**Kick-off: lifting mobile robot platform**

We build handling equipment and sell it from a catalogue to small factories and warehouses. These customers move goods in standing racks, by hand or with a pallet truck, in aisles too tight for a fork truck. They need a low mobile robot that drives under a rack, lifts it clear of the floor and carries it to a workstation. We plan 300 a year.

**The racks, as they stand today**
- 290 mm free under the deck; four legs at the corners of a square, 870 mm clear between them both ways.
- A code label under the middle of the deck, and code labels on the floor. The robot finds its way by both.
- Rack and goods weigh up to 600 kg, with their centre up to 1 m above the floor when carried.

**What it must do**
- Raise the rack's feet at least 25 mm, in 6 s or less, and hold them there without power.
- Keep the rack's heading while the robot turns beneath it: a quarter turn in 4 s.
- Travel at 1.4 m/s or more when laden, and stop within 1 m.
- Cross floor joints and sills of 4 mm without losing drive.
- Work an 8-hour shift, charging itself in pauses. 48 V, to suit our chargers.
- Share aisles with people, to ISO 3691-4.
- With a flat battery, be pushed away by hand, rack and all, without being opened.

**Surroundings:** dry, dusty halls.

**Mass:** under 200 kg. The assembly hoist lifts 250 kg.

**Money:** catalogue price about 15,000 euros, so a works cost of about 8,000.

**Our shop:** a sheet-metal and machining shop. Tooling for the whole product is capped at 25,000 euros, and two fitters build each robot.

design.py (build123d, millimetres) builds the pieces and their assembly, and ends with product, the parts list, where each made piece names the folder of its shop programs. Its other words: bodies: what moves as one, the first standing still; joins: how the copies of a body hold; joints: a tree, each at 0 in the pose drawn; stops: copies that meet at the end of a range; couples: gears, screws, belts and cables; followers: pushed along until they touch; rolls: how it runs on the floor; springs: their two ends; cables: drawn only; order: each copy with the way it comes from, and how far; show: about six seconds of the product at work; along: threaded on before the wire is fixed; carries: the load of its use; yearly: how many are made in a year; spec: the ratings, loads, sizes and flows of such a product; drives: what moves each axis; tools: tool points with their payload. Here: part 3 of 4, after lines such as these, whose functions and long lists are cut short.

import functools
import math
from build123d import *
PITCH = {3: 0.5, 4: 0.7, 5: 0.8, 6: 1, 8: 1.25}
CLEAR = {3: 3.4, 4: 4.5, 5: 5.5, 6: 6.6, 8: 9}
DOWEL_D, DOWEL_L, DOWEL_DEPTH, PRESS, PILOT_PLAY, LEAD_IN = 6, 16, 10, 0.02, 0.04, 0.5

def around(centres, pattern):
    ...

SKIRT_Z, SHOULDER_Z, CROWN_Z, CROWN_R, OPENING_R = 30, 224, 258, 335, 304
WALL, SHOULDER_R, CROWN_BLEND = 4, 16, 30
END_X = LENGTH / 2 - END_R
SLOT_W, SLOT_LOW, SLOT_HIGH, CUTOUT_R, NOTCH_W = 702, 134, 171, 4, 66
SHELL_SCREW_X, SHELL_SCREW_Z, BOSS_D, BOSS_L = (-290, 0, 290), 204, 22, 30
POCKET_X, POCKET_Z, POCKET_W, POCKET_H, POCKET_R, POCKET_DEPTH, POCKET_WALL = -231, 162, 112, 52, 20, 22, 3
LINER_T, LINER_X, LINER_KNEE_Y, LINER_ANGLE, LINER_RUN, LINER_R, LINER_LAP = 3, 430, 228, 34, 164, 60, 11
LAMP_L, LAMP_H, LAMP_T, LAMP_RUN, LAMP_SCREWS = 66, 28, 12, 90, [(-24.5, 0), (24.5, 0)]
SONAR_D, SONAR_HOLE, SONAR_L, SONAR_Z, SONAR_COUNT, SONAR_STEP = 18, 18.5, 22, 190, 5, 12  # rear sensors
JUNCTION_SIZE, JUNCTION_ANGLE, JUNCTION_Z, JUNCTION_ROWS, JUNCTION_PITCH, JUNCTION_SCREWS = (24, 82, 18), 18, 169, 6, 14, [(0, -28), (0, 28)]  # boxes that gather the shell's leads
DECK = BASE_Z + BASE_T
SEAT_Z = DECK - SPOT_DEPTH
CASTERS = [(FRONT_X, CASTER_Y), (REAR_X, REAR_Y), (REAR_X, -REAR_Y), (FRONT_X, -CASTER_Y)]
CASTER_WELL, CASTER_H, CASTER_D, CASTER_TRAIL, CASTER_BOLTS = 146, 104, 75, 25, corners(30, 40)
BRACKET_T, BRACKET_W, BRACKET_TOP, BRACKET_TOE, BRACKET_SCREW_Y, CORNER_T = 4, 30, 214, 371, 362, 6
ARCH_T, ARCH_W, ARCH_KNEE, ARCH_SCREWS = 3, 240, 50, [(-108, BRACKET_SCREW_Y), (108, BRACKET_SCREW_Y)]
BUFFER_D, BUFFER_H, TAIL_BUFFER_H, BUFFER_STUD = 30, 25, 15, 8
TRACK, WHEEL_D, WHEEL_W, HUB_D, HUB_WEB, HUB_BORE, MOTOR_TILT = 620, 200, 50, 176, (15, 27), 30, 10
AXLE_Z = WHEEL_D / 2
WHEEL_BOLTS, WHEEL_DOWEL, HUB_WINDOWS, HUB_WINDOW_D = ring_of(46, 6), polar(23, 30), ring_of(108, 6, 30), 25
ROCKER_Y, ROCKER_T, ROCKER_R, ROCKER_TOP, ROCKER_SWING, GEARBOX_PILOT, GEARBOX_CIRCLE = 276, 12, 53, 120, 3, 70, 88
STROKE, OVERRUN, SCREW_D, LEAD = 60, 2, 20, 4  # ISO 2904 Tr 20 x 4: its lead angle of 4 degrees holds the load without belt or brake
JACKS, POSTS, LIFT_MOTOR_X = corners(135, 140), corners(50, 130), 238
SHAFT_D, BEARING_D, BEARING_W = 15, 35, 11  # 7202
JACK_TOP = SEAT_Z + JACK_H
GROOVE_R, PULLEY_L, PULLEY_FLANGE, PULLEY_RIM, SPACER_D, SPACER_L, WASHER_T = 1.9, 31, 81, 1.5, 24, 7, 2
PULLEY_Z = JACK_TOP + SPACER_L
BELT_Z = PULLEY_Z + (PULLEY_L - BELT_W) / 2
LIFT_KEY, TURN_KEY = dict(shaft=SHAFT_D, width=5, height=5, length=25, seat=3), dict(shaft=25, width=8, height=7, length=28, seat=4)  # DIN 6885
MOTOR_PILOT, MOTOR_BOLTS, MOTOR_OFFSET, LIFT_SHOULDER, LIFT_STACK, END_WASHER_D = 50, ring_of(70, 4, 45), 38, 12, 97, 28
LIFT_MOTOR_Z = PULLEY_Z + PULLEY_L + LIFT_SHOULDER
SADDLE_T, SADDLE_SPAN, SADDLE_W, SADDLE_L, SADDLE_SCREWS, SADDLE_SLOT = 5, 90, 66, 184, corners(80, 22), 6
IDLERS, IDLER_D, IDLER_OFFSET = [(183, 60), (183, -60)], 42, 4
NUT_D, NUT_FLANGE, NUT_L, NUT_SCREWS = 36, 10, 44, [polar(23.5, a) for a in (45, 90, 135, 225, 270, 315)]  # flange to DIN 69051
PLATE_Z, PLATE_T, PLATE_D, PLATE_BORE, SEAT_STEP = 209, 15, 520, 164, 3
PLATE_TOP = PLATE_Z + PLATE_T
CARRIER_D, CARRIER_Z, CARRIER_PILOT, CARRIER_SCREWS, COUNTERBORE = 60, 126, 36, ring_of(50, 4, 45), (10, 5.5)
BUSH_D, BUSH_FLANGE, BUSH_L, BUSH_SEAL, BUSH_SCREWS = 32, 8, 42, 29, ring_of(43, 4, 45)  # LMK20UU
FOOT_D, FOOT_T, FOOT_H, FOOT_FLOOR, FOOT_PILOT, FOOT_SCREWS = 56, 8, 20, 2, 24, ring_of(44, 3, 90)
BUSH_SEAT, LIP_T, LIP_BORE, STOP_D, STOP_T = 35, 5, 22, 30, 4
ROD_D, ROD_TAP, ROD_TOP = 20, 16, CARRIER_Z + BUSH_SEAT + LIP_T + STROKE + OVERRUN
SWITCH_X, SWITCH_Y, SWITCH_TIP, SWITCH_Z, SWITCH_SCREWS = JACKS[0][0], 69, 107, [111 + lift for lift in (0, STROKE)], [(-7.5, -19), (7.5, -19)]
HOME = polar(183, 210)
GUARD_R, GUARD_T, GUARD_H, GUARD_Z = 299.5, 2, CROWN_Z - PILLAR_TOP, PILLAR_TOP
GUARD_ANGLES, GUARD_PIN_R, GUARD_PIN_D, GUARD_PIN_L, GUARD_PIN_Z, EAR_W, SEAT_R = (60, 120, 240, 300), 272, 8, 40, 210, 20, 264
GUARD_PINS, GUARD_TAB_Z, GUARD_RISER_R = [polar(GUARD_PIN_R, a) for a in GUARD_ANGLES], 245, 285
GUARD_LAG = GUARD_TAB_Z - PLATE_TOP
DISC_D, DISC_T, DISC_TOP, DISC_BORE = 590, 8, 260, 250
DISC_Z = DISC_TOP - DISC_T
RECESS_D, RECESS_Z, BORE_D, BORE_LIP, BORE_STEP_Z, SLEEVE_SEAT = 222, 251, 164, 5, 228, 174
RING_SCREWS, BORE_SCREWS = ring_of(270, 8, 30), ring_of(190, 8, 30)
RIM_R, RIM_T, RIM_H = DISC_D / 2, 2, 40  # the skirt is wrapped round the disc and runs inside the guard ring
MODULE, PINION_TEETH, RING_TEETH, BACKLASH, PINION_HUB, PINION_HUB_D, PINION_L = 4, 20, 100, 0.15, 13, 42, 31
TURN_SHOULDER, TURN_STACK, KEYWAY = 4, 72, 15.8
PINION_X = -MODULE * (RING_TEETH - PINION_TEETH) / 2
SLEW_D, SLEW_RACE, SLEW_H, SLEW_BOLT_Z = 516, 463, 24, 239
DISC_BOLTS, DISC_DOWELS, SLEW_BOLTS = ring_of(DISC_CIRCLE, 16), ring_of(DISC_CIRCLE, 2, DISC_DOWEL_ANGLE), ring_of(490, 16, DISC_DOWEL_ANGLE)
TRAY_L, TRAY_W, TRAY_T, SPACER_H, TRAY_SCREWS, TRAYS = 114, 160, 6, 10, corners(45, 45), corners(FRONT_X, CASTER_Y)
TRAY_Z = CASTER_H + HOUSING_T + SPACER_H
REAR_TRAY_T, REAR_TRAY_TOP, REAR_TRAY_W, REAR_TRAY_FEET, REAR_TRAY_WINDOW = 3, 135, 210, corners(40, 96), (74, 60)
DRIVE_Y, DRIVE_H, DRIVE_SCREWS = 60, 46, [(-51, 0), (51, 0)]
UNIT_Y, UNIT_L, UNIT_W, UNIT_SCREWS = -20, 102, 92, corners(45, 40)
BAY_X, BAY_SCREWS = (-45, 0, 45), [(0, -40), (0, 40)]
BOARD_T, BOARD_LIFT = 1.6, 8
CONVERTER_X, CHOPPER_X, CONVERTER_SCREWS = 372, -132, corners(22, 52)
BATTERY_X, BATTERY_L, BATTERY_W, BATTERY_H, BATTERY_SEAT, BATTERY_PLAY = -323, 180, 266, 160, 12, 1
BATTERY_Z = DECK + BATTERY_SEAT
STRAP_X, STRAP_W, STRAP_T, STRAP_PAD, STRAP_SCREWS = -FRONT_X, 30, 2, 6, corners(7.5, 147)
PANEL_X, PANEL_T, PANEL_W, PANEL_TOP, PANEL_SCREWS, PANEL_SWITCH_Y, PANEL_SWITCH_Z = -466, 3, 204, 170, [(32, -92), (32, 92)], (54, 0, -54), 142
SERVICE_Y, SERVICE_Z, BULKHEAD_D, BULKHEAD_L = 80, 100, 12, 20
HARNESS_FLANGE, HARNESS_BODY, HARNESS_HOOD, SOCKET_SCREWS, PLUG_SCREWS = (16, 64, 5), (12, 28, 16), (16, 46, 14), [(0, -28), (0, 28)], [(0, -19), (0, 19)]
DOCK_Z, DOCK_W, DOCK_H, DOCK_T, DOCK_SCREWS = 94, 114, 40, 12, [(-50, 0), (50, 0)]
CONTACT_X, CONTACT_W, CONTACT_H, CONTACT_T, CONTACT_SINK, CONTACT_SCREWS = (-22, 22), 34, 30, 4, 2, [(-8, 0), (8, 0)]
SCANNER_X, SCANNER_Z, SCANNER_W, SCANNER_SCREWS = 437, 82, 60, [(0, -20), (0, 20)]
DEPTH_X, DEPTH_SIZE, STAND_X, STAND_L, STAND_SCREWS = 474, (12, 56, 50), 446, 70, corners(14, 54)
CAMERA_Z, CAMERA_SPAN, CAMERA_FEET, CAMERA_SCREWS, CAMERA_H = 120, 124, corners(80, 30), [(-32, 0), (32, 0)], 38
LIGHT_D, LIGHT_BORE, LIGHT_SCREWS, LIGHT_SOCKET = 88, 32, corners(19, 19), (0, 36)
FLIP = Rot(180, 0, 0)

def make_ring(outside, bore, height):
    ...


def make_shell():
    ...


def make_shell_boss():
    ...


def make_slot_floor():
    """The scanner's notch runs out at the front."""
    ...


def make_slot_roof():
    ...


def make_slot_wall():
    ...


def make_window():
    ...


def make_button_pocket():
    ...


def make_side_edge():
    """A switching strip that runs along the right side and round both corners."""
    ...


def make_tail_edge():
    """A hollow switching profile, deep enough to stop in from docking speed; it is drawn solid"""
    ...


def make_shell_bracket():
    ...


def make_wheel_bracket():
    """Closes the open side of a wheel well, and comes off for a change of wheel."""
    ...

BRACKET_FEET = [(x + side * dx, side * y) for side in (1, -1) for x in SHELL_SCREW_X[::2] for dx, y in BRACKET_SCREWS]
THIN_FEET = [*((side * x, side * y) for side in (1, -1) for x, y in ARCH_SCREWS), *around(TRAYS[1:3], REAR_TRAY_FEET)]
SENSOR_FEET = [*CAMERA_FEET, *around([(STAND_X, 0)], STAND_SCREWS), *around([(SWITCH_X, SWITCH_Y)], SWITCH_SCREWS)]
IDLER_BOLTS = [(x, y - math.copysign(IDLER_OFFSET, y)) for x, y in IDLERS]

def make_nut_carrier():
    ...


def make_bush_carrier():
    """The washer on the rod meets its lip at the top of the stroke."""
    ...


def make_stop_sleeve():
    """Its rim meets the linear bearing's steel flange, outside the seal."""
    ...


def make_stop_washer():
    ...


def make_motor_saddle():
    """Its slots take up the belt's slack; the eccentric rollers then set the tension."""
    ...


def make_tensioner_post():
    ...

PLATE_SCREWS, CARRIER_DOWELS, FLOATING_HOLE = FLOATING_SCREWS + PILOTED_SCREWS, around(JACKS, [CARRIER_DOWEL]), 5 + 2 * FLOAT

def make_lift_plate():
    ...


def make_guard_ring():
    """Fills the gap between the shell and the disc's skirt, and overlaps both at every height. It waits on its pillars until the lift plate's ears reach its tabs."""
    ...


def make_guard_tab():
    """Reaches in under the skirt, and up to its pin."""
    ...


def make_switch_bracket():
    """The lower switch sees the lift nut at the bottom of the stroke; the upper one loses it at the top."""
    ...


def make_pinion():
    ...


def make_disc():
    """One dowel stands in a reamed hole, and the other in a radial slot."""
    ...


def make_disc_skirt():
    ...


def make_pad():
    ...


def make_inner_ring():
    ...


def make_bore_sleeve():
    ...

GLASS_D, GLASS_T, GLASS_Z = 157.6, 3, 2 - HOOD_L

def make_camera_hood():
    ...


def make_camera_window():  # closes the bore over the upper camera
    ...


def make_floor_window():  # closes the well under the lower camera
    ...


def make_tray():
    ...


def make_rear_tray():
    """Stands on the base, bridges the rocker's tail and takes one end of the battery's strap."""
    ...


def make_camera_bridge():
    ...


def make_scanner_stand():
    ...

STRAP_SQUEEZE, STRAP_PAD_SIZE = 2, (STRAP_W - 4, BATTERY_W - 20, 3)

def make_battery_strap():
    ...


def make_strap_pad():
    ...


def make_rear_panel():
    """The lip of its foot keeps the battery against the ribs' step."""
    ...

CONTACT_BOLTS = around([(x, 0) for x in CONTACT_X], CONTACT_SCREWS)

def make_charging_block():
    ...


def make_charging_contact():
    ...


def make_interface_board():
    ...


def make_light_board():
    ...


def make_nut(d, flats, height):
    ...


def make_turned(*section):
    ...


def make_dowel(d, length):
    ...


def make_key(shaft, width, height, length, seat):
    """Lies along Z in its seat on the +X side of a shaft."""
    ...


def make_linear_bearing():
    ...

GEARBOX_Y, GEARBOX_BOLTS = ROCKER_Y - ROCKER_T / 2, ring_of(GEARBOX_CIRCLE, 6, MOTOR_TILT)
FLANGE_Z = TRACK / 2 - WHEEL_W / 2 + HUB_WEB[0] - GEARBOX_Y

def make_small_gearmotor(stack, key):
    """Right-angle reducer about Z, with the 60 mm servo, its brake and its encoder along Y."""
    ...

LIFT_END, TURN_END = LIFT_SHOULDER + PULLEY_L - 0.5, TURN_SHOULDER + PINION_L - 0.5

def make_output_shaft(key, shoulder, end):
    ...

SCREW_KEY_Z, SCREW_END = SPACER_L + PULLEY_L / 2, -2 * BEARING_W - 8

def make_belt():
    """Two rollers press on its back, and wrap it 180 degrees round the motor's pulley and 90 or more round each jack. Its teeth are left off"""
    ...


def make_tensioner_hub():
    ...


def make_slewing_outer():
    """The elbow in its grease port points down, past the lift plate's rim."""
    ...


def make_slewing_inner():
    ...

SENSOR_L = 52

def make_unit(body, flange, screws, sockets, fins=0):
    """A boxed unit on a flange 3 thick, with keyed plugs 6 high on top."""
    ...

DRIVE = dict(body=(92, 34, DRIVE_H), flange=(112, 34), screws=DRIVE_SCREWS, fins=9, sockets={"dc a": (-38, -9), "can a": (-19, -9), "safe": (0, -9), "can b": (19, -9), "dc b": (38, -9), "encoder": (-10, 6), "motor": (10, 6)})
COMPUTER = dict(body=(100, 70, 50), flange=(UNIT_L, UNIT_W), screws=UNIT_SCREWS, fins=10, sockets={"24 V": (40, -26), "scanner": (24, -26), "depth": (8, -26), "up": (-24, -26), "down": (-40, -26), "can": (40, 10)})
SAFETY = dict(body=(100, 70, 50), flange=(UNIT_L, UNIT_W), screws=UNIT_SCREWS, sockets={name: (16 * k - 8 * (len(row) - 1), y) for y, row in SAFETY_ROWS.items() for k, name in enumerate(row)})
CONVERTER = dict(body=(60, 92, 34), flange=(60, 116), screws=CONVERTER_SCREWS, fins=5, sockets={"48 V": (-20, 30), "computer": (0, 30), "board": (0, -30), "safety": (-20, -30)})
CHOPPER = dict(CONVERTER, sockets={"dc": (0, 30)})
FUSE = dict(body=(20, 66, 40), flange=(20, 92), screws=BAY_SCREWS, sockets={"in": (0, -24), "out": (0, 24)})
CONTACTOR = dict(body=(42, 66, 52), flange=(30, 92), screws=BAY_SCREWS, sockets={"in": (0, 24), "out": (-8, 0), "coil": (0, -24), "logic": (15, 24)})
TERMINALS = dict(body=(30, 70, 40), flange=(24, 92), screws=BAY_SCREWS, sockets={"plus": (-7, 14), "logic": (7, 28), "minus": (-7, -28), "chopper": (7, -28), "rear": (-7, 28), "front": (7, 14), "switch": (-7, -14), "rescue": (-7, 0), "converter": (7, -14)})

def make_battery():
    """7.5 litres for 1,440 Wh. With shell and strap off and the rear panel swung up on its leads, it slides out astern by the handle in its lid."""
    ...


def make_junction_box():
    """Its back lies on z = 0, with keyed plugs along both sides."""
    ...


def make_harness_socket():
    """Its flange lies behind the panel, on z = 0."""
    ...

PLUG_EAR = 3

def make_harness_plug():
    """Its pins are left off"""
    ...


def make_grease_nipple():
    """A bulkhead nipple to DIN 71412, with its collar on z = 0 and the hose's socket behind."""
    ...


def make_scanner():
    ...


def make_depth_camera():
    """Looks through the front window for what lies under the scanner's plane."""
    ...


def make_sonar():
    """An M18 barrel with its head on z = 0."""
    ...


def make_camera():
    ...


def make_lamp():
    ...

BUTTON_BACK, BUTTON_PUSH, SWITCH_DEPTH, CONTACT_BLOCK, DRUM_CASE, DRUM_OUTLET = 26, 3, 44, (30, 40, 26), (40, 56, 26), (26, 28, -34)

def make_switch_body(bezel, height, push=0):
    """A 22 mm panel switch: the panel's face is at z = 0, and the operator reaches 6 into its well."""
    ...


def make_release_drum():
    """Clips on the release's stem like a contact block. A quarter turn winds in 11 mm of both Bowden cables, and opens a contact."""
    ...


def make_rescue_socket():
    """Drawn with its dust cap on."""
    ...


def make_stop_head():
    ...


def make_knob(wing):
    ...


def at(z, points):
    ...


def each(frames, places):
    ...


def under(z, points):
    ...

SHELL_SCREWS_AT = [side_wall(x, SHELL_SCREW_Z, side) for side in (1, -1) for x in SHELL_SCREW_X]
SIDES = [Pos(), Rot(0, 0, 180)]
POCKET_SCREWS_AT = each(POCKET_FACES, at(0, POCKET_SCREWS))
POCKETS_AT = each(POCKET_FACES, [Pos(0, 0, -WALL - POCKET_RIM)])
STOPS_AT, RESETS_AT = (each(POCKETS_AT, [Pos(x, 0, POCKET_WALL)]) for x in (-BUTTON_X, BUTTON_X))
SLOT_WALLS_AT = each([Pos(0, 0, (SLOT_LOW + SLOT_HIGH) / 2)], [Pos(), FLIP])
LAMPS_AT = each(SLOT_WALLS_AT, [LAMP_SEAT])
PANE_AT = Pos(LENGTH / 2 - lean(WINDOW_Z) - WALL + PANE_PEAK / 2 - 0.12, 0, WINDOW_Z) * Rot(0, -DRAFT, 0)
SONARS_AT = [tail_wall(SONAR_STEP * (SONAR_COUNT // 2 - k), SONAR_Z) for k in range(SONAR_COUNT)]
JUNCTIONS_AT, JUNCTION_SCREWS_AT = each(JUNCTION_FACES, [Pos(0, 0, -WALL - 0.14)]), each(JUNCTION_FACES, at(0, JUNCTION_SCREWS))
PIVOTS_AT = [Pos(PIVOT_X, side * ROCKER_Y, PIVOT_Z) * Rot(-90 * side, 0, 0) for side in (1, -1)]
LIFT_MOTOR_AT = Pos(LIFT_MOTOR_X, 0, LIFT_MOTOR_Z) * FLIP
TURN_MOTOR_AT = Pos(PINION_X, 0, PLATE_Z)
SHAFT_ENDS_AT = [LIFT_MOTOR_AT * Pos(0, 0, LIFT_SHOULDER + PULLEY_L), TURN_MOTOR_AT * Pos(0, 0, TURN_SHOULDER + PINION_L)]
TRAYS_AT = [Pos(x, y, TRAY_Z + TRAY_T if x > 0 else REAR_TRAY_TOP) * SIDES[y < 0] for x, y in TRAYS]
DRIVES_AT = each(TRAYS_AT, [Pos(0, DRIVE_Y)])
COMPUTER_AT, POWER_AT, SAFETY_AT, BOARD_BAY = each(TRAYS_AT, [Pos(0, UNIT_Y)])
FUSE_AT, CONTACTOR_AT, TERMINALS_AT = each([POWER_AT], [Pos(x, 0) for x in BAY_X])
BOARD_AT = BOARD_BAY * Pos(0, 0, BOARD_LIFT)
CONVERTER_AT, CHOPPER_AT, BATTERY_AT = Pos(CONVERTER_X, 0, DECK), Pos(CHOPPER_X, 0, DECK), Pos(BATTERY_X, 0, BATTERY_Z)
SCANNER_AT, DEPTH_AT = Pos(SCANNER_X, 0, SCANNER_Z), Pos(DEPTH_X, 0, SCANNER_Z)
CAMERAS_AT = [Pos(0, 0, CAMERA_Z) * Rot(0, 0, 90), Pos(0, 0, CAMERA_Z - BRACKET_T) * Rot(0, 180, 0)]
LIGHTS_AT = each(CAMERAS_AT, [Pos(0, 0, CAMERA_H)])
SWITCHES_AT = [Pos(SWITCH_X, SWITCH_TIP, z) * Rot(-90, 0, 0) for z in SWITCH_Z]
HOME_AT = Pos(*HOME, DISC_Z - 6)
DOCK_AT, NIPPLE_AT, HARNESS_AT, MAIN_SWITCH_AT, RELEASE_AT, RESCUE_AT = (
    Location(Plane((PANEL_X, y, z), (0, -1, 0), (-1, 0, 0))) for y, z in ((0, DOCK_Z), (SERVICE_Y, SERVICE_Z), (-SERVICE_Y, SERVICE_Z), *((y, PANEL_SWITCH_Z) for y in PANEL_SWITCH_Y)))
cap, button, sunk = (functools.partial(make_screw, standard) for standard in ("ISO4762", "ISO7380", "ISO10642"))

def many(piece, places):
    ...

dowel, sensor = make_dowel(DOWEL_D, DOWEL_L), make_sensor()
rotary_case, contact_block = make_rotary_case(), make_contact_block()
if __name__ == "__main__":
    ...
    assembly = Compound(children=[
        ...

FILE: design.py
        *many(make_nut_carrier(), at(CARRIER_Z, JACKS)),  # Nut carrier
        *many(dowel, at(PLATE_Z - DOWEL_DEPTH, CARRIER_DOWELS)),  # Carrier dowel
        *many(cap(6, 20), under(CARRIER_Z - NUT_FLANGE, around(JACKS, NUT_SCREWS))),  # Lift nut screw
        Pos(0, 0, BELT_Z) * make_belt(),  # Belt-1
        Pos(LIFT_MOTOR_X, 0, DECK) * make_motor_saddle(),  # Motor saddle-1
        LIFT_MOTOR_AT * make_small_gearmotor(LIFT_STACK, LIFT_KEY),  # Lift gearmotor-1
        LIFT_MOTOR_AT * make_output_shaft(LIFT_KEY, LIFT_SHOULDER, LIFT_END),  # Lift output shaft-1
        *many(cap(5, 16), each([LIFT_MOTOR_AT], at(SADDLE_T, MOTOR_BOLTS))),  # Lift motor screw
        *many(make_ring(END_WASHER_D, CLEAR[5], 2), SHAFT_ENDS_AT),  # End washer
        *many(button(5, 16), each(SHAFT_ENDS_AT, [Pos(0, 0, 2)])),  # End screw
        *many(cap(6, 12), at(DECK + SADDLE_T, around([(LIFT_MOTOR_X, 0)], SADDLE_SCREWS))),  # Saddle screw
        *many(make_tensioner_post(), at(DECK, IDLER_BOLTS)),  # Tensioner post
        *many(make_tensioner_hub(), [Pos(x, y, PULLEY_Z) * SIDES[y < 0] for x, y in IDLERS]),  # Tensioner hub
        *many(make_ring(IDLER_D, 28.1, PULLEY_L - 2), at(PULLEY_Z + 1, IDLERS)),  # Tensioner roller
        *many(cap(8, 80), at(PULLEY_Z + PULLEY_L, IDLER_BOLTS)),  # Tensioner screw
        *many(make_stop_sleeve(), at(SEAT_Z + FOOT_H, POSTS)),  # Stop sleeve
        *many(make_linear_bearing(), at(CARRIER_Z, POSTS)),  # Linear bearing
        *many(cap(5, 12), each(at(CARRIER_Z, POSTS), under(-3, BUSH_SCREWS))),  # Linear bearing screw
        *many(make_bush_carrier(), at(CARRIER_Z, POSTS)),  # Bush carrier
        *many(make_stop_washer(), at(ROD_TOP, POSTS)),  # Stop washer
        *many(button(8, 16), at(ROD_TOP + STOP_T, POSTS)),  # Stop screw
        Pos(SWITCH_X, SWITCH_Y, DECK) * make_switch_bracket(),  # Switch bracket-1
        *many(sensor, SWITCHES_AT),  # Limit switch
        *many(make_nut(12, 17, 4), [*each(SWITCHES_AT, [Pos(0, 0, SWITCH_Y - SWITCH_TIP - z) for z in (0, BRACKET_T + 4)]), *at(PLATE_TOP, [HOME]), *at(PLATE_Z - 4, [HOME])]),  # Sensor nut
        Pos(0, 0, PLATE_Z) * make_lift_plate(),  # Lift plate-1
        *many(cap(5, 20), at(PLATE_TOP - COUNTERBORE[1], PLATE_SCREWS)),  # Lift plate screw
        *many(make_dowel(GUARD_PIN_D, GUARD_PIN_L), at(GUARD_PIN_Z, GUARD_PINS)),  # Guard pin
        Pos(0, 0, GUARD_Z) * make_guard_ring(),  # Guard ring-1
        *many(make_guard_tab(), [Pos(0, 0, GUARD_Z) * Rot(0, 0, a) for a in GUARD_ANGLES]),  # Guard tab
        TURN_MOTOR_AT * make_small_gearmotor(TURN_STACK, TURN_KEY),  # Turn gearmotor-1
        TURN_MOTOR_AT * make_output_shaft(TURN_KEY, TURN_SHOULDER, TURN_END),  # Turn output shaft-1
        TURN_MOTOR_AT * Pos(0, 0, (TURN_SHOULDER + TURN_END) / 2) * make_key(**TURN_KEY),  # Pinion key-1
        TURN_MOTOR_AT * Pos(0, 0, TURN_SHOULDER) * make_pinion(),  # Pinion-1
        HOME_AT * sensor,  # Home switch-1
        Pos(0, 0, PLATE_TOP) * make_camera_hood(),  # Camera hood-1
        Pos(0, 0, PLATE_TOP + GLASS_Z) * make_camera_window(),  # Camera window-1
        Pos(0, 0, PLATE_TOP - SEAT_STEP) * make_slewing_outer(),  # Slewing outer ring-1
        Pos(0, 0, DISC_Z) * make_slewing_inner(),  # Slewing gear ring-1
        *many(cap(8, 30), at(SLEW_BOLT_Z, SLEW_BOLTS)),  # Slewing ring screw
        *many(dowel, at(DISC_Z - DOWEL_DEPTH, DISC_DOWELS)),  # Disc dowel
        Pos(0, 0, DISC_Z) * make_disc(),  # Disc-1
        Pos(0, 0, DISC_TOP - RIM_H) * make_disc_skirt(),  # Disc skirt-1
        *many(sunk(8, 20), at(DISC_TOP - 0.04, DISC_BOLTS)),  # Disc screw
        Pos(*HOME, DISC_Z - 3) * make_turned((0, 0), (5, 0), (5, 3), (0, 3)),  # Home magnet-1
        Pos(0, 0, DISC_TOP) * make_pad(),  # Load pad-1
        Pos(0, 0, DISC_Z) * make_inner_ring(),  # Inner ring-1
        *many(button(4, 14), at(DISC_TOP, RING_SCREWS)),  # Inner ring screw
        Pos(0, 0, RECESS_Z) * make_bore_sleeve(),  # Bore sleeve-1
        *many(sunk(4, 12), at(RECESS_Z + BORE_LIP - 0.02, BORE_SCREWS)),  # Bore sleeve screw
        Pos(0, 0, DECK) * make_floor_window(),  # Floor window-1
        Pos(0, 0, DECK) * make_camera_bridge(),  # Camera bridge-1
        *many(make_camera(), CAMERAS_AT),  # Camera
        *many(cap(4, 8), each(CAMERAS_AT, at(4, CAMERA_SCREWS))),  # Camera screw
        *many(make_light_board(), LIGHTS_AT),  # Light board
        *many(cap(3, 8), each(LIGHTS_AT, at(BOARD_T, LIGHT_SCREWS))),  # Light screw
        Pos(STAND_X, 0, DECK) * make_scanner_stand(),  # Scanner stand-1
        SCANNER_AT * make_scanner(),  # Scanner-1
        DEPTH_AT * make_depth_camera(),  # Depth camera-1
        *many(cap(4, 10), each([SCANNER_AT, DEPTH_AT], under(-BRACKET_T, SCANNER_SCREWS))),  # Scanner screw
        *many(make_shell_bracket(), [Pos(x, 0) * side for side in SIDES for x in SHELL_SCREW_X[::2]]),  # Shell bracket

        *many(cap(5, 12), at(DECK + CORNER_T, BRACKET_FEET)),  # Shell bracket screw
        *many(make_wheel_bracket(), SIDES),  # Wheel bracket
        *many(cap(5, 10), at(DECK + BRACKET_T, SENSOR_FEET) + at(DECK + ARCH_T, THIN_FEET)),  # Bracket screw
        *many(make_ring(10, 5.3, SPACER_H), at(TRAY_Z - SPACER_H, around(TRAYS[::3], TRAY_SCREWS))),  # Tray spacer
        *many(make_tray(), each(TRAYS_AT[::3], [Pos(0, 0, -TRAY_T)])),  # Tray
        *many(sunk(5, 25), each(TRAYS_AT[::3], at(0, TRAY_SCREWS))),  # Tray screw
        *many(make_rear_tray(), each(TRAYS_AT[1:3], [Pos(0, 0, DECK - REAR_TRAY_TOP)])),  # Rear tray
        *many(make_unit(**DRIVE), DRIVES_AT),  # Servo drive
        COMPUTER_AT * make_unit(**COMPUTER),  # Computer-1
        SAFETY_AT * make_unit(**SAFETY),  # Safety controller-1
        CONVERTER_AT * make_unit(**CONVERTER),  # Converter-1
        CHOPPER_AT * make_unit(**CHOPPER),  # Brake chopper-1
        FUSE_AT * make_unit(**FUSE),  # Fuse-1
        CONTACTOR_AT * make_unit(**CONTACTOR),  # Contactor-1
        TERMINALS_AT * make_unit(**TERMINALS),  # Terminal block-1
        *many(cap(4, 10), [*each(DRIVES_AT[::3], at(3, DRIVE_SCREWS)), *each([COMPUTER_AT], at(3, UNIT_SCREWS)), *each([CONVERTER_AT, CHOPPER_AT], at(3, CONVERTER_SCREWS))]),  # Unit screw
        *many(cap(4, 8), [*each(DRIVES_AT[1:3], at(3, DRIVE_SCREWS)), *each([SAFETY_AT], at(3, UNIT_SCREWS)), *each([FUSE_AT, CONTACTOR_AT, TERMINALS_AT], at(3, BAY_SCREWS))]),  # Rear unit screw
        *many(make_ring(8, 4.3, BOARD_LIFT), each([BOARD_BAY], at(0, UNIT_SCREWS))),  # Board spacer
        BOARD_AT * make_interface_board(),  # Interface board-1
        *many(cap(4, 16), each([BOARD_AT], at(BOARD_T, UNIT_SCREWS))),  # Board screw
        Pos(PANEL_X, 0, DECK) * make_rear_panel(),  # Rear panel-1
        *many(cap(6, 12), at(DECK + PANEL_T, around([(PANEL_X, 0)], PANEL_SCREWS))),  # Panel screw
        DOCK_AT * make_charging_block(),  # Charging block-1
        *many(button(4, 16), each([DOCK_AT], at(DOCK_T, DOCK_SCREWS))),  # Charging block screw
        *many(make_charging_contact(), each([DOCK_AT], at(DOCK_T - CONTACT_SINK, [(x, 0) for x in CONTACT_X]))),  # Charging contact
        *many(sunk(4, 25), each([DOCK_AT], at(DOCK_T - CONTACT_SINK + CONTACT_T - 0.02, CONTACT_BOLTS))),  # Contact screw
        *many(make_nut(4, 7, 3.2), each([DOCK_AT], under(0, CONTACT_BOLTS) + under(-3.2, CONTACT_BOLTS))),  # Contact nut
        MAIN_SWITCH_AT * rotary_case,  # Main switch-1
        MAIN_SWITCH_AT * make_knob(22),  # Main switch knob-1
        MAIN_SWITCH_AT * contact_block,  # Main switch block-1
        RELEASE_AT * rotary_case,  # Brake release-1
        RELEASE_AT * make_knob(48),  # Brake release handle-1
        RELEASE_AT * make_release_drum(),  # Brake release drum-1
        RESCUE_AT * make_rescue_socket(),  # Rescue socket-1
        NIPPLE_AT * make_grease_nipple(),  # Grease nipple-1
        NIPPLE_AT * Pos(0, 0, -PANEL_T) * FLIP * make_nut(BULKHEAD_D, 17, 4),  # Bulkhead nut-1
        HARNESS_AT * Pos(0, 0, -PANEL_T) * make_harness_socket(),  # Harness socket-1
        HARNESS_AT * make_harness_plug(),  # Harness plug-1
        *many(button(3, 10), each([HARNESS_AT], at(0, SOCKET_SCREWS) + at(PLUG_EAR, PLUG_SCREWS))),  # Harness screw
        BATTERY_AT * make_battery(),  # Battery-1
        Pos(STRAP_X, 0, BATTERY_Z + BATTERY_H - STRAP_SQUEEZE) * make_strap_pad(),  # Strap pad-1
        Pos(STRAP_X, 0, REAR_TRAY_TOP) * make_battery_strap(),  # Battery strap-1
        *many(cap(5, 8), at(REAR_TRAY_TOP + STRAP_T, around([(STRAP_X, 0)], STRAP_SCREWS))),  # Strap screw
        Pos() * make_shell(),  # Shell-1
        *many(make_shell_boss(), each(SHELL_SCREWS_AT, [Pos(0, 0, -WALL - BOSS_L)])),  # Shell boss
        *many(button(4, 40), SHELL_SCREWS_AT),  # Shell screw
        Pos(0, 0, SLOT_LOW - LINER_T) * make_slot_floor(),  # Slot floor-1
        Pos(0, 0, SLOT_HIGH) * make_slot_roof(),  # Slot roof-1
        *many(make_slot_wall(), SLOT_WALLS_AT),  # Slot wall
        *many(make_lamp(), LAMPS_AT),  # Lamp
        *many(button(3, 16), each(LAMPS_AT, at(LAMP_T - 2, LAMP_SCREWS))),  # Lamp screw
        *many(make_nut(3, 5.5, 2.4), each(LAMPS_AT, under(-LINER_T, LAMP_SCREWS))),  # Lamp nut
        PANE_AT * make_window(),  # Window-1
        *many(make_button_pocket(), POCKETS_AT),  # Button pocket
        *many(make_ring(4, 3, 6), each(POCKET_SCREWS_AT, [Pos(0, 0, -WALL - 6)])),  # Pocket insert
        *many(button(3, 10), POCKET_SCREWS_AT),  # Pocket screw
        *many(make_switch_body(38, 16, BUTTON_PUSH), STOPS_AT),  # Stop button
        *many(make_stop_head(), STOPS_AT),  # Stop button head
        *many(contact_block, STOPS_AT),  # Stop button block
        *many(make_switch_body(29, 14, BUTTON_PUSH), RESETS_AT),  # Reset button
        *many(make_turned((0, 8), (11.9, 8), (11.9, 14), (11, 14.6), (0, 14.6)), RESETS_AT),  # Reset button cap
        *many(contact_block, RESETS_AT),  # Reset button block
        *many(make_nut(22, 25, 4), [place * Pos(0, 0, -wall) * FLIP * Rot(0, 0, 30) for places, wall in ((STOPS_AT + RESETS_AT, POCKET_WALL), ([MAIN_SWITCH_AT, RELEASE_AT, RESCUE_AT], PANEL_T)) for place in places]),  # Panel nut
        *many(make_junction_box(), JUNCTIONS_AT),  # Junction box
        *many(button(3, 10), JUNCTION_SCREWS_AT),  # Junction box screw
        *many(make_side_edge(), each([Pos(0, 0, SKIRT_Z)], SIDES)),  # Side safety edge
        Pos(-END_X, 0, SKIRT_Z) * make_tail_edge(),  # Tail safety edge-1
        *many(make_sonar(), SONARS_AT),  # Rear sensor
        *many(make_nut(SONAR_D, 24, 4), each(SONARS_AT, [Pos(0, 0, -WALL - 0.16) * FLIP])),  # Rear sensor nut
    ])


# The product

def made(name, material, finish):
    return {name: {"folder": name.lower().replace(" ", "_"), "material": material, "finish": finish}}


def bought(name, what, finish=None, **more):
    return {name: {"bought": what, **({"finish": finish} if finish else {}), **more}}


def threads(d, points, top, bottom, pitch=None, male=False):
    return [{"male": male, "d": d, "pitch": pitch or PITCH[d], "from": [x, y, top], "to": [x, y, bottom]} for x, y in points]


def copies(name, count, group=0):
    """The names of one run of copies; group counts the runs before it."""
    return [f"{name}-{group * count + k + 1}" for k in range(count)]


def one(k, *names):
    return [f"{name}-{k + 1}" for name in names]


def put(names, way=None, travel=260):
    return {"put": [names] if isinstance(names, str) else names, **({"from": list(way), "travel": travel} if way else {})}


def group(name, way, *steps, travel=300):
    """Builds a sub-assembly aside, and fits it."""
    return [{"group": name, "steps": list(steps)}, put("@" + name, way, travel)]


def spot(place, point=(0, 0, 0)):
    return tuple(round(v, 2) for v in (place * Pos(*point)).position)


def normal(place, sign=1):
    return tuple(round(sign * v, 5) for v in Plane(place).z_dir)


ABOVE, BELOW, AHEAD, ASTERN, PORT, STARBOARD = (0, 0, 1), (0, 0, -1), (1, 0, 0), (-1, 0, 0), (0, 1, 0), (0, -1, 0)
YELLOW, GREY, BLACK, FRAME = "#e9e500", "#555557", "#2b2b2d", "#3a3b3e paint"
S235, S355, ALU, SHEET_ALU, CENTRE = "mild steel S235", "structural steel S355", "aluminium 6061-T6", "aluminium 5052-H32", [(0, 0)]
CASTER = "twin-wheel swivel caster 75 mm, polyurethane, 300 kg"
WHEEL = "drive wheel 200x50, cast polyurethane 93 A on an aluminium hub, 700 kg"
WHEEL_DRIVE = "servo gearmotor 48 V 750 W 3000 rpm, right-angle reducer 20:1, brake with cable-worked hand release, 2500-line safety encoder"
LIFT_DRIVE = "servo gearmotor 48 V 600 W 3000 rpm, right-angle reducer 12:1, brake, absolute encoder"
TURN_DRIVE = "servo gearmotor 48 V 400 W 3000 rpm, right-angle reducer 50:1 with 25 mm shaft, brake, 2500-line encoder"
LEAD_SCREW = "self-locking lead screw Tr20x4 with machined end, flanged bronze nut and grease nipple"
JACK_BEARING = "sealed angular contact ball bearing 7202-2RS 15x35x11"
TENSIONER = "eccentric belt tensioner with sealed ball bearings 42x29"
SLEWING = "sealed four-point slewing bearing 516 mm, 250 kN static, inner gear module 4, 100 teeth, grease elbow"
STOP, RESET = "emergency stop button 22 mm, 40 mm head, 2 NC", "push button 22 mm, green, 1 NO"
MAIN_SWITCH, RELEASE = "two-pole rotary main switch 22 mm, 48 V 10 A", "quarter-turn cable actuator 22 mm with detent, two Bowden outlets and 1 NC switch"
BUFFER_THREAD = threads(8, CENTRE, 0, -BUFFER_STUD, male=True)
PANEL_THREAD = threads(22, CENTRE, 0, -12, 1.5, True)
SENSOR_THREAD = threads(12, CENTRE, 0, 4 - SENSOR_L, 1, True)
# Screws in metal threads and the lock nuts are fitted with medium threadlocker.
SCREWS = {
    "ISO4762 M3x8": ["Light screw"], "ISO4762 M4x8": ["Camera screw", "Rear unit screw"], "ISO4762 M4x10": ["Scanner screw", "Unit screw"], "ISO4762 M4x16": ["Board screw"],
    "ISO4762 M5x8": ["Strap screw"], "ISO4762 M5x10": ["Bracket screw"], "ISO4762 M5x12": ["Linear bearing screw", "Shell bracket screw"], "ISO4762 M5x16": ["Foot screw", "Lift motor screw"], "ISO4762 M5x20": ["Lift plate screw"],
    "ISO4762 M6x12": ["Saddle screw", "Panel screw", "Keeper screw"], "ISO4762 M6x16": ["Jack screw"], "ISO4762 M6x20": ["Lift nut screw"], "ISO4762 M6x25": ["Gearbox screw", "Wheel screw"],
    "ISO4762 M8x16": ["Caster pad screw"], "ISO4762 M8x20": ["Caster screw"], "ISO4762 M8x30": ["Slewing ring screw"], "ISO4762 M8x80": ["Tensioner screw"],
    "ISO7380 M3x10": ["Harness screw"], "ISO7380 M3x16": ["Lamp screw"], "ISO7380 M4x12": ["Cover screw"], "ISO7380 M4x16": ["Charging block screw"], "ISO7380 M5x16": ["End screw"], "ISO7380 M8x16": ["Stop screw"], "ISO7380 M8x20": ["Pillar screw"],
    "ISO10642 M5x25": ["Tray screw"], "ISO10642 M8x20": ["Rod screw", "Disc screw"],
    "ISO4032 M3": ["Lamp nut"], "ISO2338 6x16": ["Carrier dowel", "Wheel dowel", "Disc dowel"], "ISO2338 8x40": ["Guard pin"], "MAGNET 10x3": ["Home magnet"],
}
PIECES = [
    made("Base plate", S355, FRAME), made("Long rib", S355, FRAME), made("Cross rib", S355, FRAME), made("Rear rib", S355, FRAME), made("Pivot lug", S355, FRAME), made("Caster housing", S235, FRAME),
    made("Rocker plate", S355, FRAME), made("Rocker tube", S355, FRAME), made("Caster pad", S355, FRAME),
    made("Pivot pin", "hardened shaft steel", "steel"), made("Pin keeper", S235, "zinc steel"), made("Spring", "spring steel", "blackened steel"),
    made("Guide rod", "hardened shaft steel", "steel"), made("Rod foot", "free-cutting steel 11SMnPb30", "zinc steel"), made("Pillar", ALU, "aluminium"),
    made("Jack housing", ALU, "aluminium"), made("Jack cover", S235, "zinc steel"), made("Nut carrier", ALU, "aluminium"), made("Bush carrier", ALU, "aluminium"),
    made("Motor saddle", S235, "zinc steel"), made("Tensioner post", "free-cutting steel 11SMnPb30", "zinc steel"), made("Stop sleeve", ALU, "aluminium"), made("Stop washer", S235, "zinc steel"),
    made("Guard ring", SHEET_ALU, GREY + " paint"), made("Guard tab", SHEET_ALU, GREY + " paint"),
    made("Switch bracket", S235, "zinc steel"), made("Lift plate", ALU, "aluminium"), made("Pinion", "alloy steel 42CrMo4", "blackened steel"), made("Camera hood", ALU, "#454547 paint"), made("Camera window", "PC", "clear"), made("Floor window", "PC", "clear"),
    made("Disc", S235, GREY + " paint"), made("Disc skirt", S235, GREY + " paint"), made("Load pad", "rubber NBR", GREY + " rubber"), made("Inner ring", ALU, GREY + " paint"), made("Bore sleeve", ALU, GREY + " paint"),
    made("Camera bridge", S235, FRAME), made("Light board", "FR4", "black plastic"), made("Scanner stand", S235, FRAME), made("Shell bracket", S235, "zinc steel"), made("Wheel bracket", S235, "zinc steel"),
    made("Tray", SHEET_ALU, "aluminium"), made("Rear tray", S235, "zinc steel"), made("Interface board", "FR4", "green plastic"), made("Rear panel", S235, FRAME), made("Charging block", "acetal (POM)", "black plastic"), made("Charging contact", "copper", "copper"),
    made("Battery strap", S235, "zinc steel"), made("Strap pad", "foam", "black rubber"),
    made("Shell", "ABS", YELLOW + " plastic"), made("Shell boss", "ABS", "black plastic"), made("Slot floor", "ABS", BLACK + " plastic"), made("Slot roof", "ABS", BLACK + " plastic"), made("Slot wall", "ABS", BLACK + " plastic"),
    made("Window", "PC", "#242428 plastic"), made("Button pocket", "ABS", BLACK + " plastic"),
    *(bought(name, size) for size, names in SCREWS.items() for name in names),
    bought("Shell screw", "ISO7380 M4x40", YELLOW + " paint"), bought("Pocket screw", "ISO7380 M3x10", YELLOW + " paint"), bought("Junction box screw", "ISO7380 M3x10", YELLOW + " paint"),
    bought("Inner ring screw", "ISO7380 M4x14", GREY + " paint"), bought("Bore sleeve screw", "ISO10642 M4x12", "blackened steel"),
    bought("Contact screw", "ISO10642 M4x25", "brass", material="brass"), bought("Contact nut", "ISO4032 M4", "brass", material="brass"),
    bought("Weld nut", "hexagon weld nut DIN 929 M8", FRAME, material="steel", threads=threads(8, CENTRE, 6.5, -0.9)),
    bought("Pocket insert", "brass heat-set insert M3x6", "brass", material="brass", threads=threads(3, CENTRE, 6, 0)),
    bought("Caster plate", CASTER, "zinc steel", grams=500), bought("Caster fork", CASTER, "zinc steel", grams=520), bought("Caster wheel", CASTER, "#b5482a plastic", grams=560),
    bought("Buffer", "rubber buffer 30x25 with M8 stud", "black rubber", material="rubber", grams=30, threads=BUFFER_THREAD),
    bought("Tail buffer", "rubber buffer 30x15 with M8 stud", "black rubber", material="rubber", grams=22, threads=BUFFER_THREAD),
    bought("Pivot bush", "flanged steel-backed PTFE plain bearing 20x23x16.5", "steel", grams=17), bought("Linear bearing", "linear ball bearing LMK20UU", "steel", grams=150),
    bought("Wheel hub", WHEEL, "aluminium", material="aluminium"), bought("Tyre", WHEEL, "black rubber", material="rubber"),
    bought("Wheel gearmotor", WHEEL_DRIVE, "#202124 paint", grams=5600, threads=threads(6, GEARBOX_BOLTS, 0, -16)),
    bought("Wheel output flange", WHEEL_DRIVE, "steel", grams=900, threads=threads(6, WHEEL_BOLTS, FLANGE_Z, FLANGE_Z - 16)),
    bought("Lift gearmotor", LIFT_DRIVE, "#202124 paint", grams=3600, threads=threads(5, MOTOR_BOLTS, 0, -14)),
    bought("Lift output shaft", LIFT_DRIVE, "steel", grams=140, threads=threads(5, CENTRE, LIFT_END, LIFT_END - 16)),
    bought("Turn gearmotor", TURN_DRIVE, "#202124 paint", grams=3300, threads=threads(5, MOTOR_BOLTS, 0, -14)),
    bought("Turn output shaft", TURN_DRIVE, "steel", grams=300, threads=threads(5, CENTRE, TURN_END, TURN_END - 16)),
    bought("Lead screw", LEAD_SCREW, "steel", grams=340, threads=threads(SHAFT_D, CENTRE, SCREW_END, 1 - 2 * BEARING_W, 1, True)), bought("Lift nut", LEAD_SCREW, "brass", grams=370),
    bought("Lock nut", "bearing lock nut KM2 M15x1", "blackened steel", material="steel", threads=threads(SHAFT_D, CENTRE, 5, 0, 1)),
    bought("Jack bearing inner", JACK_BEARING, "steel", grams=18), bought("Jack bearing outer", JACK_BEARING, "steel", grams=27),
    bought("End cap", "rubber-covered end cap 35x5", "black rubber", material="rubber", grams=10),
    bought("Key", "parallel key DIN 6885 A 5x5x25", "steel", material="steel"), bought("Pinion key", "parallel key DIN 6885 A 8x7x28", "steel", material="steel"),
    bought("End washer", "washer 5.5x28x2", "zinc steel", material="steel"), bought("Pulley washer", "washer 15.2x24x2", "steel", material="steel"), bought("Pulley spacer", "spacer 24x15.2x7", "steel", material="steel"),
    bought("Pulley", "timing pulley 48-5MGT-25 with two flanges, bore 15 with keyway", "aluminium", material="aluminium"),
    bought("Belt", "timing belt 1520-5MGT-25, working pull 700 N", "black rubber", material="rubber", grams=155),
    bought("Tensioner hub", TENSIONER, "steel", grams=120), bought("Tensioner roller", TENSIONER, "steel", grams=130),
    bought("Slewing outer ring", SLEWING, "blackened steel", grams=7300), bought("Slewing gear ring", SLEWING, "steel", grams=7300, threads=threads(8, DISC_BOLTS, 0, -16)),
    bought("Limit switch", "inductive proximity switch M12x1, 6 mm range on all metals, 24 V", "nickel", grams=25, threads=SENSOR_THREAD), bought("Home switch", "magnetic proximity switch M12x1, 24 V", "nickel", grams=25, threads=SENSOR_THREAD),
    bought("Sensor nut", "sensor nut M12x1", "nickel", material="brass", threads=threads(12, CENTRE, 4, 0, 1)),
    bought("Camera", "code-reading camera 24 V 3 W, Ethernet", "black paint", grams=150, threads=threads(3, LIGHT_SCREWS, CAMERA_H, CAMERA_H - 8)),
    bought("Scanner", "safety laser scanner 24 V 4 W, 270 degrees, PL b", "#333336 plastic", grams=250, threads=threads(4, SCANNER_SCREWS, 0, 10)),
    bought("Depth camera", "depth camera for obstacles 24 V 3 W, Ethernet", "black paint", grams=50, threads=threads(4, SCANNER_SCREWS, 0, 10)),
    bought("Rear sensor", "safety ultrasonic sensor M18x1, 24 V, 1.5 m range, 30 degree cone, side lead", "black plastic", grams=15, threads=threads(SONAR_D, CENTRE, 0, -SONAR_L, 1, True)),
    bought("Rear sensor nut", "sensor nut M18x1", "black plastic", material="PA6", threads=threads(SONAR_D, CENTRE, 4, 0, 1)),
    bought("Side safety edge", "self-adhesive pressure-sensitive safety strip 34x5, 24 V, with end resistor", "#4c4c4e rubber", material="rubber"),
    bought("Tail safety edge", "self-adhesive pressure-sensitive safety edge 34x16, 24 V, with end resistor", "#4c4c4e rubber", material="rubber", grams=150),
    bought("Tray spacer", "spacer 10x5.3x10", "aluminium", material="aluminium"), bought("Board spacer", "spacer 8x4.3x8", "white plastic", material="PA6"),
    bought("Servo drive", "servo drive 48 V 25 A, 60 A peak, CAN, two-channel safe torque off, brake output fed from its safety socket", "#30343a paint", grams=300),
    bought("Computer", "fanless navigation computer 24 V 15 W with radio and inertial unit", "aluminium", grams=550),
    bought("Safety controller", "two-channel safety controller 24 V 5 W, PL d, with speed monitor and safe brake outputs", "#e0b000 plastic", grams=380),
    bought("Converter", "DC-DC converter 48 V to 24 V 150 W", "aluminium", grams=350),
    bought("Brake chopper", "brake chopper 48 V with its resistor, 2 kJ a stop", "aluminium", grams=400),
    bought("Fuse", "fuse holder with slow fuse 58 V 50 A", "black plastic", grams=80),
    bought("Contactor", "DC contactor 48 V 100 A with precharge and mirror contact, coil 24 V", "black plastic", grams=320),
    bought("Terminal block", "covered distribution terminal block 58 V 100 A, with fuses of 32, 32, 16 and 10 A and two diodes", "grey plastic", grams=150),
    bought("Battery", "LiFePO4 battery pack 48 V 30 Ah with BMS protection, thermistor, output and charge switches and sealed plugs", "#27496d paint", grams=14000),
    bought("Lamp", "oval LED marker lamp 24 V 1 W, with a two-core lead", "#c9c9c9 plastic", grams=20),
    bought("Stop button", STOP, "#3c3c3e plastic", grams=45, threads=PANEL_THREAD), bought("Stop button head", STOP, "#d8101a plastic", grams=12), bought("Stop button block", STOP, "grey plastic", grams=25),
    bought("Reset button", RESET, "chrome", grams=35, threads=PANEL_THREAD), bought("Reset button cap", RESET, "#0a7a1e plastic", grams=3), bought("Reset button block", RESET, "grey plastic", grams=15),
    bought("Main switch", MAIN_SWITCH, "black plastic", grams=35, threads=PANEL_THREAD), bought("Main switch knob", MAIN_SWITCH, "#d8101a plastic", grams=5), bought("Main switch block", MAIN_SWITCH, "grey plastic", grams=25),
    bought("Brake release", RELEASE, "chrome", grams=50, threads=PANEL_THREAD), bought("Brake release handle", RELEASE, "#1546b0 paint", grams=35), bought("Brake release drum", RELEASE, "black plastic", grams=70),
    bought("Rescue socket", "shrouded two-pole panel socket 22 mm, 48 V 30 A, with dust cap", "black plastic", grams=25, threads=PANEL_THREAD),
    bought("Grease nipple", "bulkhead grease nipple M12x1 for 6 mm hose", "zinc steel", material="steel", threads=threads(BULKHEAD_D, CENTRE, 0, -BULKHEAD_L, 1, True)),
    bought("Bulkhead nut", "bulkhead nut M12x1", "zinc steel", material="steel", threads=threads(BULKHEAD_D, CENTRE, 4, 0, 1)),
    bought("Harness socket", "keyed 26-pole panel socket 24 V 3 A", "black plastic", grams=15, threads=threads(3, SOCKET_SCREWS, 0, -HARNESS_FLANGE[2]) + threads(3, PLUG_SCREWS, PANEL_T, -HARNESS_FLANGE[2])),
    bought("Harness plug", "keyed 26-pole plug 24 V 3 A, flat hood with side entry", "grey plastic", grams=20),
    bought("Junction box", "passive junction box 24 V, twelve keyed plugs", "black plastic", grams=50, threads=threads(3, JUNCTION_SCREWS, 0, -8)),
    bought("Panel nut", "panel nut M22x1.5", "nickel", material="brass", threads=threads(22, CENTRE, 4, 0, 1.5)),
]

NAMES = ("left", "right")
BODIES = {"chassis": ["Base plate-1"]}
JOINTS, STOPS, ORDER = [], [], []


def hinge(name, on, place, axis):
    JOINTS.append({"name": name, "type": "hinge", "on": on, "moves": name, "at": list(place), "axis": list(axis)})


for k, side in enumerate(NAMES):
    BODIES[f"{side} rocker"] = [*one(k, "Rocker plate", "Rocker tube", "Caster pad", "Wheel gearmotor"), *one(k + 1, "Caster plate"), *copies("Pivot bush", 2, k), *copies("Caster pad screw", 4, k), *copies("Gearbox screw", 6, k)]
    BODIES[f"{side} wheel"] = [*one(k, "Wheel output flange", "Wheel hub", "Tyre", "Wheel dowel"), *copies("Wheel screw", 6, k)]
    JOINTS.append({"name": f"{side} suspension", "type": "hinge", "on": "chassis", "moves": f"{side} rocker", "at": spot(PIVOTS_AT[k]), "axis": PORT, "range": [-ROCKER_SWING, ROCKER_SWING]})
    STOPS += [{"joint": f"{side} suspension", "at": end, "between": [*one(k, "Rocker plate"), buffer]} for end, buffer in zip((-ROCKER_SWING, ROCKER_SWING), copies("Buffer", 2, k))]
    hinge(f"{side} wheel", f"{side} rocker", (0, TRACK / 2 * (1 - 2 * k), AXLE_Z), PORT)
for k, ((x, y), carried_by) in enumerate(zip(CASTERS, ("chassis", "left rocker", "right rocker", "chassis"))):
    BODIES[f"caster swivel {k + 1}"], BODIES[f"caster wheel {k + 1}"] = one(k, "Caster fork"), one(k, "Caster wheel")
    hinge(f"caster swivel {k + 1}", carried_by, (x, y, CASTER_H - 14), ABOVE)
    hinge(f"caster wheel {k + 1}", f"caster swivel {k + 1}", (x - CASTER_TRAIL, y, CASTER_D / 2), PORT)
BODIES["lift"] = [
    "Lift plate-1", *copies("Guard pin", 4), "Turn gearmotor-1", "Slewing outer ring-1", "Camera hood-1", "Camera window-1", "Home switch-1", "Sensor nut-5", "Sensor nut-6", *copies("Lift plate screw", 36), *copies("Slewing ring screw", 16),
    *copies("Lift nut", 4), *copies("Nut carrier", 4), *copies("Carrier dowel", 4), *copies("Lift nut screw", 24), *copies("Linear bearing", 4), *copies("Bush carrier", 4), *copies("Linear bearing screw", 16),
]
JOINTS.append({"name": "lift", "type": "slide", "on": "chassis", "moves": "lift", "at": [*POSTS[0], CARRIER_Z], "axis": ABOVE, "range": [-OVERRUN, STROKE + OVERRUN]})
STOPS += [{"joint": "lift", "at": -OVERRUN, "between": ["Linear bearing-1", "Stop sleeve-1"]}, {"joint": "lift", "at": STROKE + OVERRUN, "between": ["Bush carrier-1", "Stop washer-1"]}]
BODIES["guard"] = ["Guard ring-1", *copies("Guard tab", 4)]
JOINTS.append({"name": "guard", "type": "slide", "on": "lift", "moves": "guard", "at": [*GUARD_PINS[0], GUARD_TAB_Z], "axis": ABOVE, "range": [-GUARD_LAG, OVERRUN]})
STOPS += [{"joint": "guard", "at": -GUARD_LAG, "between": ["Guard tab-1", "Lift plate-1"]}]
for k, (x, y) in enumerate(JACKS):
    BODIES[f"jack {k + 1}"] = [*one(k, "Lead screw", "Key", "Pulley", "Pulley spacer", "Pulley washer", "Lock nut"), *copies("Jack bearing inner", 2, k)]
    hinge(f"jack {k + 1}", "chassis", (x, y, JACK_TOP), ABOVE)
BODIES["lift motor"] = ["Lift output shaft-1", "Key-5", "Pulley-5", "End washer-1", "End screw-1"]
for k, (x, y) in enumerate(IDLERS):
    BODIES[f"tensioner {k + 1}"] = one(k, "Tensioner roller")
    hinge(f"tensioner {k + 1}", "chassis", (x, y, PULLEY_Z), ABOVE)
BODIES["turntable"] = [
    "Disc-1", "Slewing gear ring-1", "Disc skirt-1", "Load pad-1", "Inner ring-1", "Bore sleeve-1", "Home magnet-1",
    *copies("Disc dowel", 2), *copies("Disc screw", 16), *copies("Inner ring screw", 8), *copies("Bore sleeve screw", 8),
]
BODIES["pinion"] = ["Turn output shaft-1", "Pinion key-1", "Pinion-1", "End washer-2", "End screw-2"]
hinge("lift motor", "chassis", (LIFT_MOTOR_X, 0, LIFT_MOTOR_Z), ABOVE)
hinge("turntable", "lift", (0, 0, DISC_Z), ABOVE)
hinge("pinion", "lift", (PINION_X, 0, PLATE_Z), ABOVE)
for name, case, operator, place, kind, travel in (
    *((f"{side} stop", *one(k, "Stop button", "Stop button head"), STOPS_AT[k], "slide", BUTTON_PUSH) for k, side in enumerate(NAMES[::-1])),
    *((f"{side} reset", *one(k, "Reset button", "Reset button cap"), RESETS_AT[k], "slide", BUTTON_PUSH) for k, side in enumerate(NAMES[::-1])),
    ("brake release", "Brake release-1", "Brake release handle-1", RELEASE_AT, "hinge", 90), ("main switch", "Main switch-1", "Main switch knob-1", MAIN_SWITCH_AT, "hinge", 90),
):
    BODIES[name] = [operator]
    JOINTS.append({"name": name, "type": kind, "on": "chassis", "moves": name, "at": spot(place), "axis": normal(place, -1), "range": [0, travel], "holds_by": [case, operator]})

COUPLES = [
    {"follows": "jack 1", "drive": "lift", "ratio": -360 / LEAD, "between": ["Lead screw-1", "Lift nut-1"], "unit": True},
    {"follows": "lift motor", "drive": "jack 1", "between": ["Pulley-5", "Pulley-1"], "belt": "Belt-1"},
    *({"follows": f"jack {k}", "drive": "lift motor", "between": [f"Pulley-{k}", "Pulley-5"], "belt": "Belt-1"} for k in (2, 3, 4)),
    # The rollers turn against the pulleys because they run on the belt's back; the belt isn't crossed
    *({"follows": f"tensioner {k}", "drive": "lift motor", "between": [f"Tensioner roller-{k}", "Pulley-5"], "belt": "Belt-1", "crossed": True} for k in (1, 2)),
    {"follows": "pinion", "drive": "turntable", "ratio": RING_TEETH / PINION_TEETH, "between": ["Pinion-1", "Slewing gear ring-1"]},
]
JOINS = [
    *([name, "Base plate-1", "weld"] for name in [*copies("Long rib", 2), "Cross rib-1", "Rear rib-1", *copies("Pivot lug", 4), *copies("Caster housing", 2)]),  # stitched MAG fillets
    *([long, cross, "weld"] for long in copies("Long rib", 2) for cross in ("Cross rib-1", "Rear rib-1")),
    *([name, "Rear rib-1", "weld"] for name in copies("Pivot lug", 4)),
    *([f"Weld nut-{k + 1}", f"Caster housing-{k // 4 + 1}", "weld"] for k in range(8)),
    *([*one(k, name, "Rocker plate"), "weld"] for k in range(2) for name in ("Rocker tube", "Caster pad")),  # full MAG fillets on both sides, with 8 mm legs under the pad
    *([f"Pivot bush-{k + 1}", f"Rocker tube-{k // 2 + 1}", "press"] for k in range(4)),
    ["Disc skirt-1", "Disc-1", "weld"],
    *([name, "Guard ring-1", "weld"] for name in copies("Guard tab", 4)),
    *([name, "Lift plate-1", "press"] for name in copies("Guard pin", 4)),
    *([f"Contact screw-{k + 1}", f"Charging contact-{k // 2 + 1}", "solder"] for k in range(4)),
    *([*one(k, "Wheel dowel", "Wheel hub"), "press"] for k in range(2)),
    *([*one(k, part, seat), "press"] for k in range(4) for part, seat in (("Carrier dowel", "Nut carrier"), ("End cap", "Jack housing"))),
    *([name, "Slewing gear ring-1", "press"] for name in copies("Disc dowel", 2)),  # these m6 dowels are drawn without their interference
    *([*one(k, "Stop sleeve", "Rod foot"), "glue"] for k in range(4)),  # retaining compound
    *([name, f"Button pocket-{k + 1}", "press"] for k in range(2) for name in copies("Pocket insert", 4, k)),  # knurled inserts, melted in hot
    *([name, "Shell-1", "glue"] for name in [*copies("Shell boss", 6), *copies("Side safety edge", 2), "Tail safety edge-1", "Slot floor-1", "Slot roof-1", "Window-1"]),
    *([wall, plate, "glue"] for wall in copies("Slot wall", 2) for plate in ("Slot floor-1", "Slot roof-1")),
    ["Load pad-1", "Disc-1", "glue"],  # a self-adhesive wear part, peeled off to reach the disc's screws
    ["Home magnet-1", "Disc-1", "glue"], ["Camera hood-1", "Lift plate-1", "glue"], ["Camera window-1", "Camera hood-1", "glue"], ["Floor window-1", "Base plate-1", "glue"], ["Strap pad-1", "Battery strap-1", "glue"],
]

# Base, front casters and rods
ORDER += [put("Base plate-1"), put(copies("Long rib", 2), ABOVE), put(["Cross rib-1", "Rear rib-1"], ABOVE), put(copies("Pivot lug", 4), ABOVE)]
for k in range(2):
    ORDER += group(f"caster housing {k + 1}", ABOVE, put(one(k, "Caster housing")), put(copies("Weld nut", 4, k), ABOVE, 20))
ORDER += [*(put(one(k, "Caster plate", "Caster fork", "Caster wheel"), BELOW, 110) for k in (0, 3)), put(copies("Caster screw", 8), BELOW, 120)]
for k in range(4):
    ORDER += group(f"rod {k + 1}", ABOVE, put(one(k, "Rod foot")), put(one(k, "Guide rod"), ABOVE, 30), put(one(k, "Rod screw"), BELOW, 30))
ORDER += [put(copies("Foot screw", 12), ABOVE), put(copies("Stop sleeve", 4), ABOVE)]
# Jacks, belt and lift motor. The four nut carriers are set to one height by a gauge before the belt is tensioned.
for k in range(4):
    housing = [put(one(k, "Jack housing")), *(put(one(2 * k + n, "Jack bearing inner", "Jack bearing outer"), ABOVE, 40) for n in range(2)), put(one(k, "Jack cover"), ABOVE, 20), put(copies("Cover screw", 4, k), ABOVE, 20)]
    ORDER += [*group(f"jack housing {k + 1}", ABOVE, *housing), put(copies("Jack screw", 4, k), ABOVE)]
    ORDER += group(
        f"jack {k + 1}", ABOVE, put(one(k, "Lead screw", "Lift nut")), *group(f"nut carrier {k + 1}", ABOVE, put(one(k, "Nut carrier")), put(one(k, "Carrier dowel"), ABOVE, 20), travel=120),
        put(copies("Lift nut screw", 6, k), BELOW, 100), put(one(k, "Pulley washer"), BELOW, 80), put(one(k, "Key"), AHEAD, 40), put(one(k, "Pulley"), BELOW, 80), put(one(k, "Pulley spacer"), BELOW, 50))
    ORDER += [put(one(k, "Lock nut"), BELOW, 25), put(one(k, "End cap"), BELOW, 15)]
ORDER += [put(copies("Tensioner post", 2), ABOVE), *(put(one(k, "Tensioner hub", "Tensioner roller"), ABOVE) for k in range(2)), put(copies("Tensioner screw", 2), ABOVE)]

ORDER += group(
    "lift drive", ABOVE, put("Motor saddle-1"), put(["Lift gearmotor-1", "Lift output shaft-1"], ABOVE, 50), put(copies("Lift motor screw", 4), BELOW, 90), put("Key-5", AHEAD, 15),
    put("Pulley-5", BELOW, 80), put("End washer-1", BELOW, 60), put("End screw-1", BELOW, 60))
ORDER += [{"put": ["Belt-1"], "in_place": "wound"}, put(copies("Saddle screw", 4), ABOVE)]  # the slack belt is laid round the flanged pulleys while the saddle is loose
# Rockers. Each wheel goes on and comes off from the side, with nothing but shell and wheel bracket removed.
ORDER += [put(copies("Buffer", 4), ABOVE), put(copies("Spring", 2), ABOVE)]
for k, (side, out, inward) in enumerate(zip(NAMES, (PORT, STARBOARD), (STARBOARD, PORT))):
    ORDER += group(
        f"{side} rocker", ABOVE, put(one(k, "Rocker plate")), put(one(k, "Rocker tube"), inward, 50), put(one(k, "Caster pad"), ABOVE, 30), put(one(2 * k, "Pivot bush"), out, 30), put(one(2 * k + 1, "Pivot bush"), inward, 30),
        put(one(k + 1, "Caster plate", "Caster fork", "Caster wheel"), BELOW, 60), put(copies("Caster pad screw", 2, 3 * k), BELOW, 120),
        {"put": copies("Caster pad screw", 2, k + 1), "path": [[0, 0, -16.5], [-50, 0, 0]]},  # the caster swivels aside for the key
        put(one(k, "Wheel gearmotor", "Wheel output flange"), inward, 60), put(copies("Gearbox screw", 6, k), out, 70))
    ORDER += [put(one(k, "Pivot pin"), out, 160), put(one(k, "Pin keeper"), out, 70), put(copies("Keeper screw", 2, k), out, 70)]
    # The dowel is pressed into the hub on the bench, with the web on the anvil, and slips into the flange: no pressing force passes through the reducer's bearings.
    ORDER += [*group(f"{side} wheel", out, put(one(k, "Wheel hub", "Tyre")), put(one(k, "Wheel dowel"), inward, 50), travel=100), put(copies("Wheel screw", 6, k), out, 90)]
# Sensors, brackets and pillars
cameras = [step for k, way in enumerate((ABOVE, BELOW)) for step in (put(one(k, "Camera"), way, 100), put(copies("Camera screw", 2, k), way, 100), put(one(k, "Light board"), way, 60), put(copies("Light screw", 4, k), way, 60))]
ORDER += [put("Floor window-1", ABOVE), *group("cameras", ABOVE, put("Camera bridge-1"), *cameras)]
ORDER += [put(["Converter-1", "Brake chopper-1"], ABOVE), put(copies("Unit screw", 8, 1), ABOVE)]
ORDER += group("scanner", ABOVE, put("Scanner stand-1"), put(["Scanner-1", "Depth camera-1"], ABOVE, 20), put(copies("Scanner screw", 4), BELOW, 60))
ORDER += group("limits", ABOVE, put("Switch bracket-1"), put(copies("Limit switch", 2), PORT, 60), put(["Sensor nut-1", "Sensor nut-3"], PORT, 50), put(["Sensor nut-2", "Sensor nut-4"], STARBOARD, 40))
ORDER += [put([*copies("Shell bracket", 4), *copies("Wheel bracket", 2), *copies("Rear tray", 2)], ABOVE), put([*copies("Shell bracket screw", 8), *copies("Bracket screw", 22)], ABOVE)]
ORDER += [put(copies("Pillar", 8), ABOVE), put(copies("Pillar screw", 8), BELOW, 30), put(["Buffer-5", "Buffer-6", *copies("Tail buffer", 2)], ABOVE, 30)]
# Lift plate and slewing ring
guides = [step for k in range(4) for step in group(f"guide {k + 1}", BELOW, put(one(k, "Bush carrier")), put(one(k, "Linear bearing"), BELOW, 50), put(copies("Linear bearing screw", 4, k), BELOW, 20), travel=30)]
ORDER += group(
    "lift plate", ABOVE, put("Lift plate-1"), put(copies("Guard pin", 4), ABOVE, 50), *guides, put(copies("Lift plate screw", 16, 1), ABOVE, 30),
    put(["Turn gearmotor-1", "Turn output shaft-1"], BELOW, 50), put(copies("Lift plate screw", 4, 8), ABOVE, 30), {"put": ["Pinion key-1"], "path": [[6, 0, 0], [0, 0, 40]]},
    put("Pinion-1", ABOVE, 40), put("End washer-2", ABOVE, 20), put("End screw-2", ABOVE, 30), put("Home switch-1", BELOW, 60), put("Sensor nut-5", ABOVE, 40), put("Sensor nut-6", BELOW, 40), put("Camera hood-1", ABOVE, 70), put("Camera window-1", ABOVE, 50))
ORDER += [put(copies("Lift plate screw", 16), ABOVE, 50), put(copies("Stop washer", 4), ABOVE, 50), put(copies("Stop screw", 4), ABOVE, 50)]
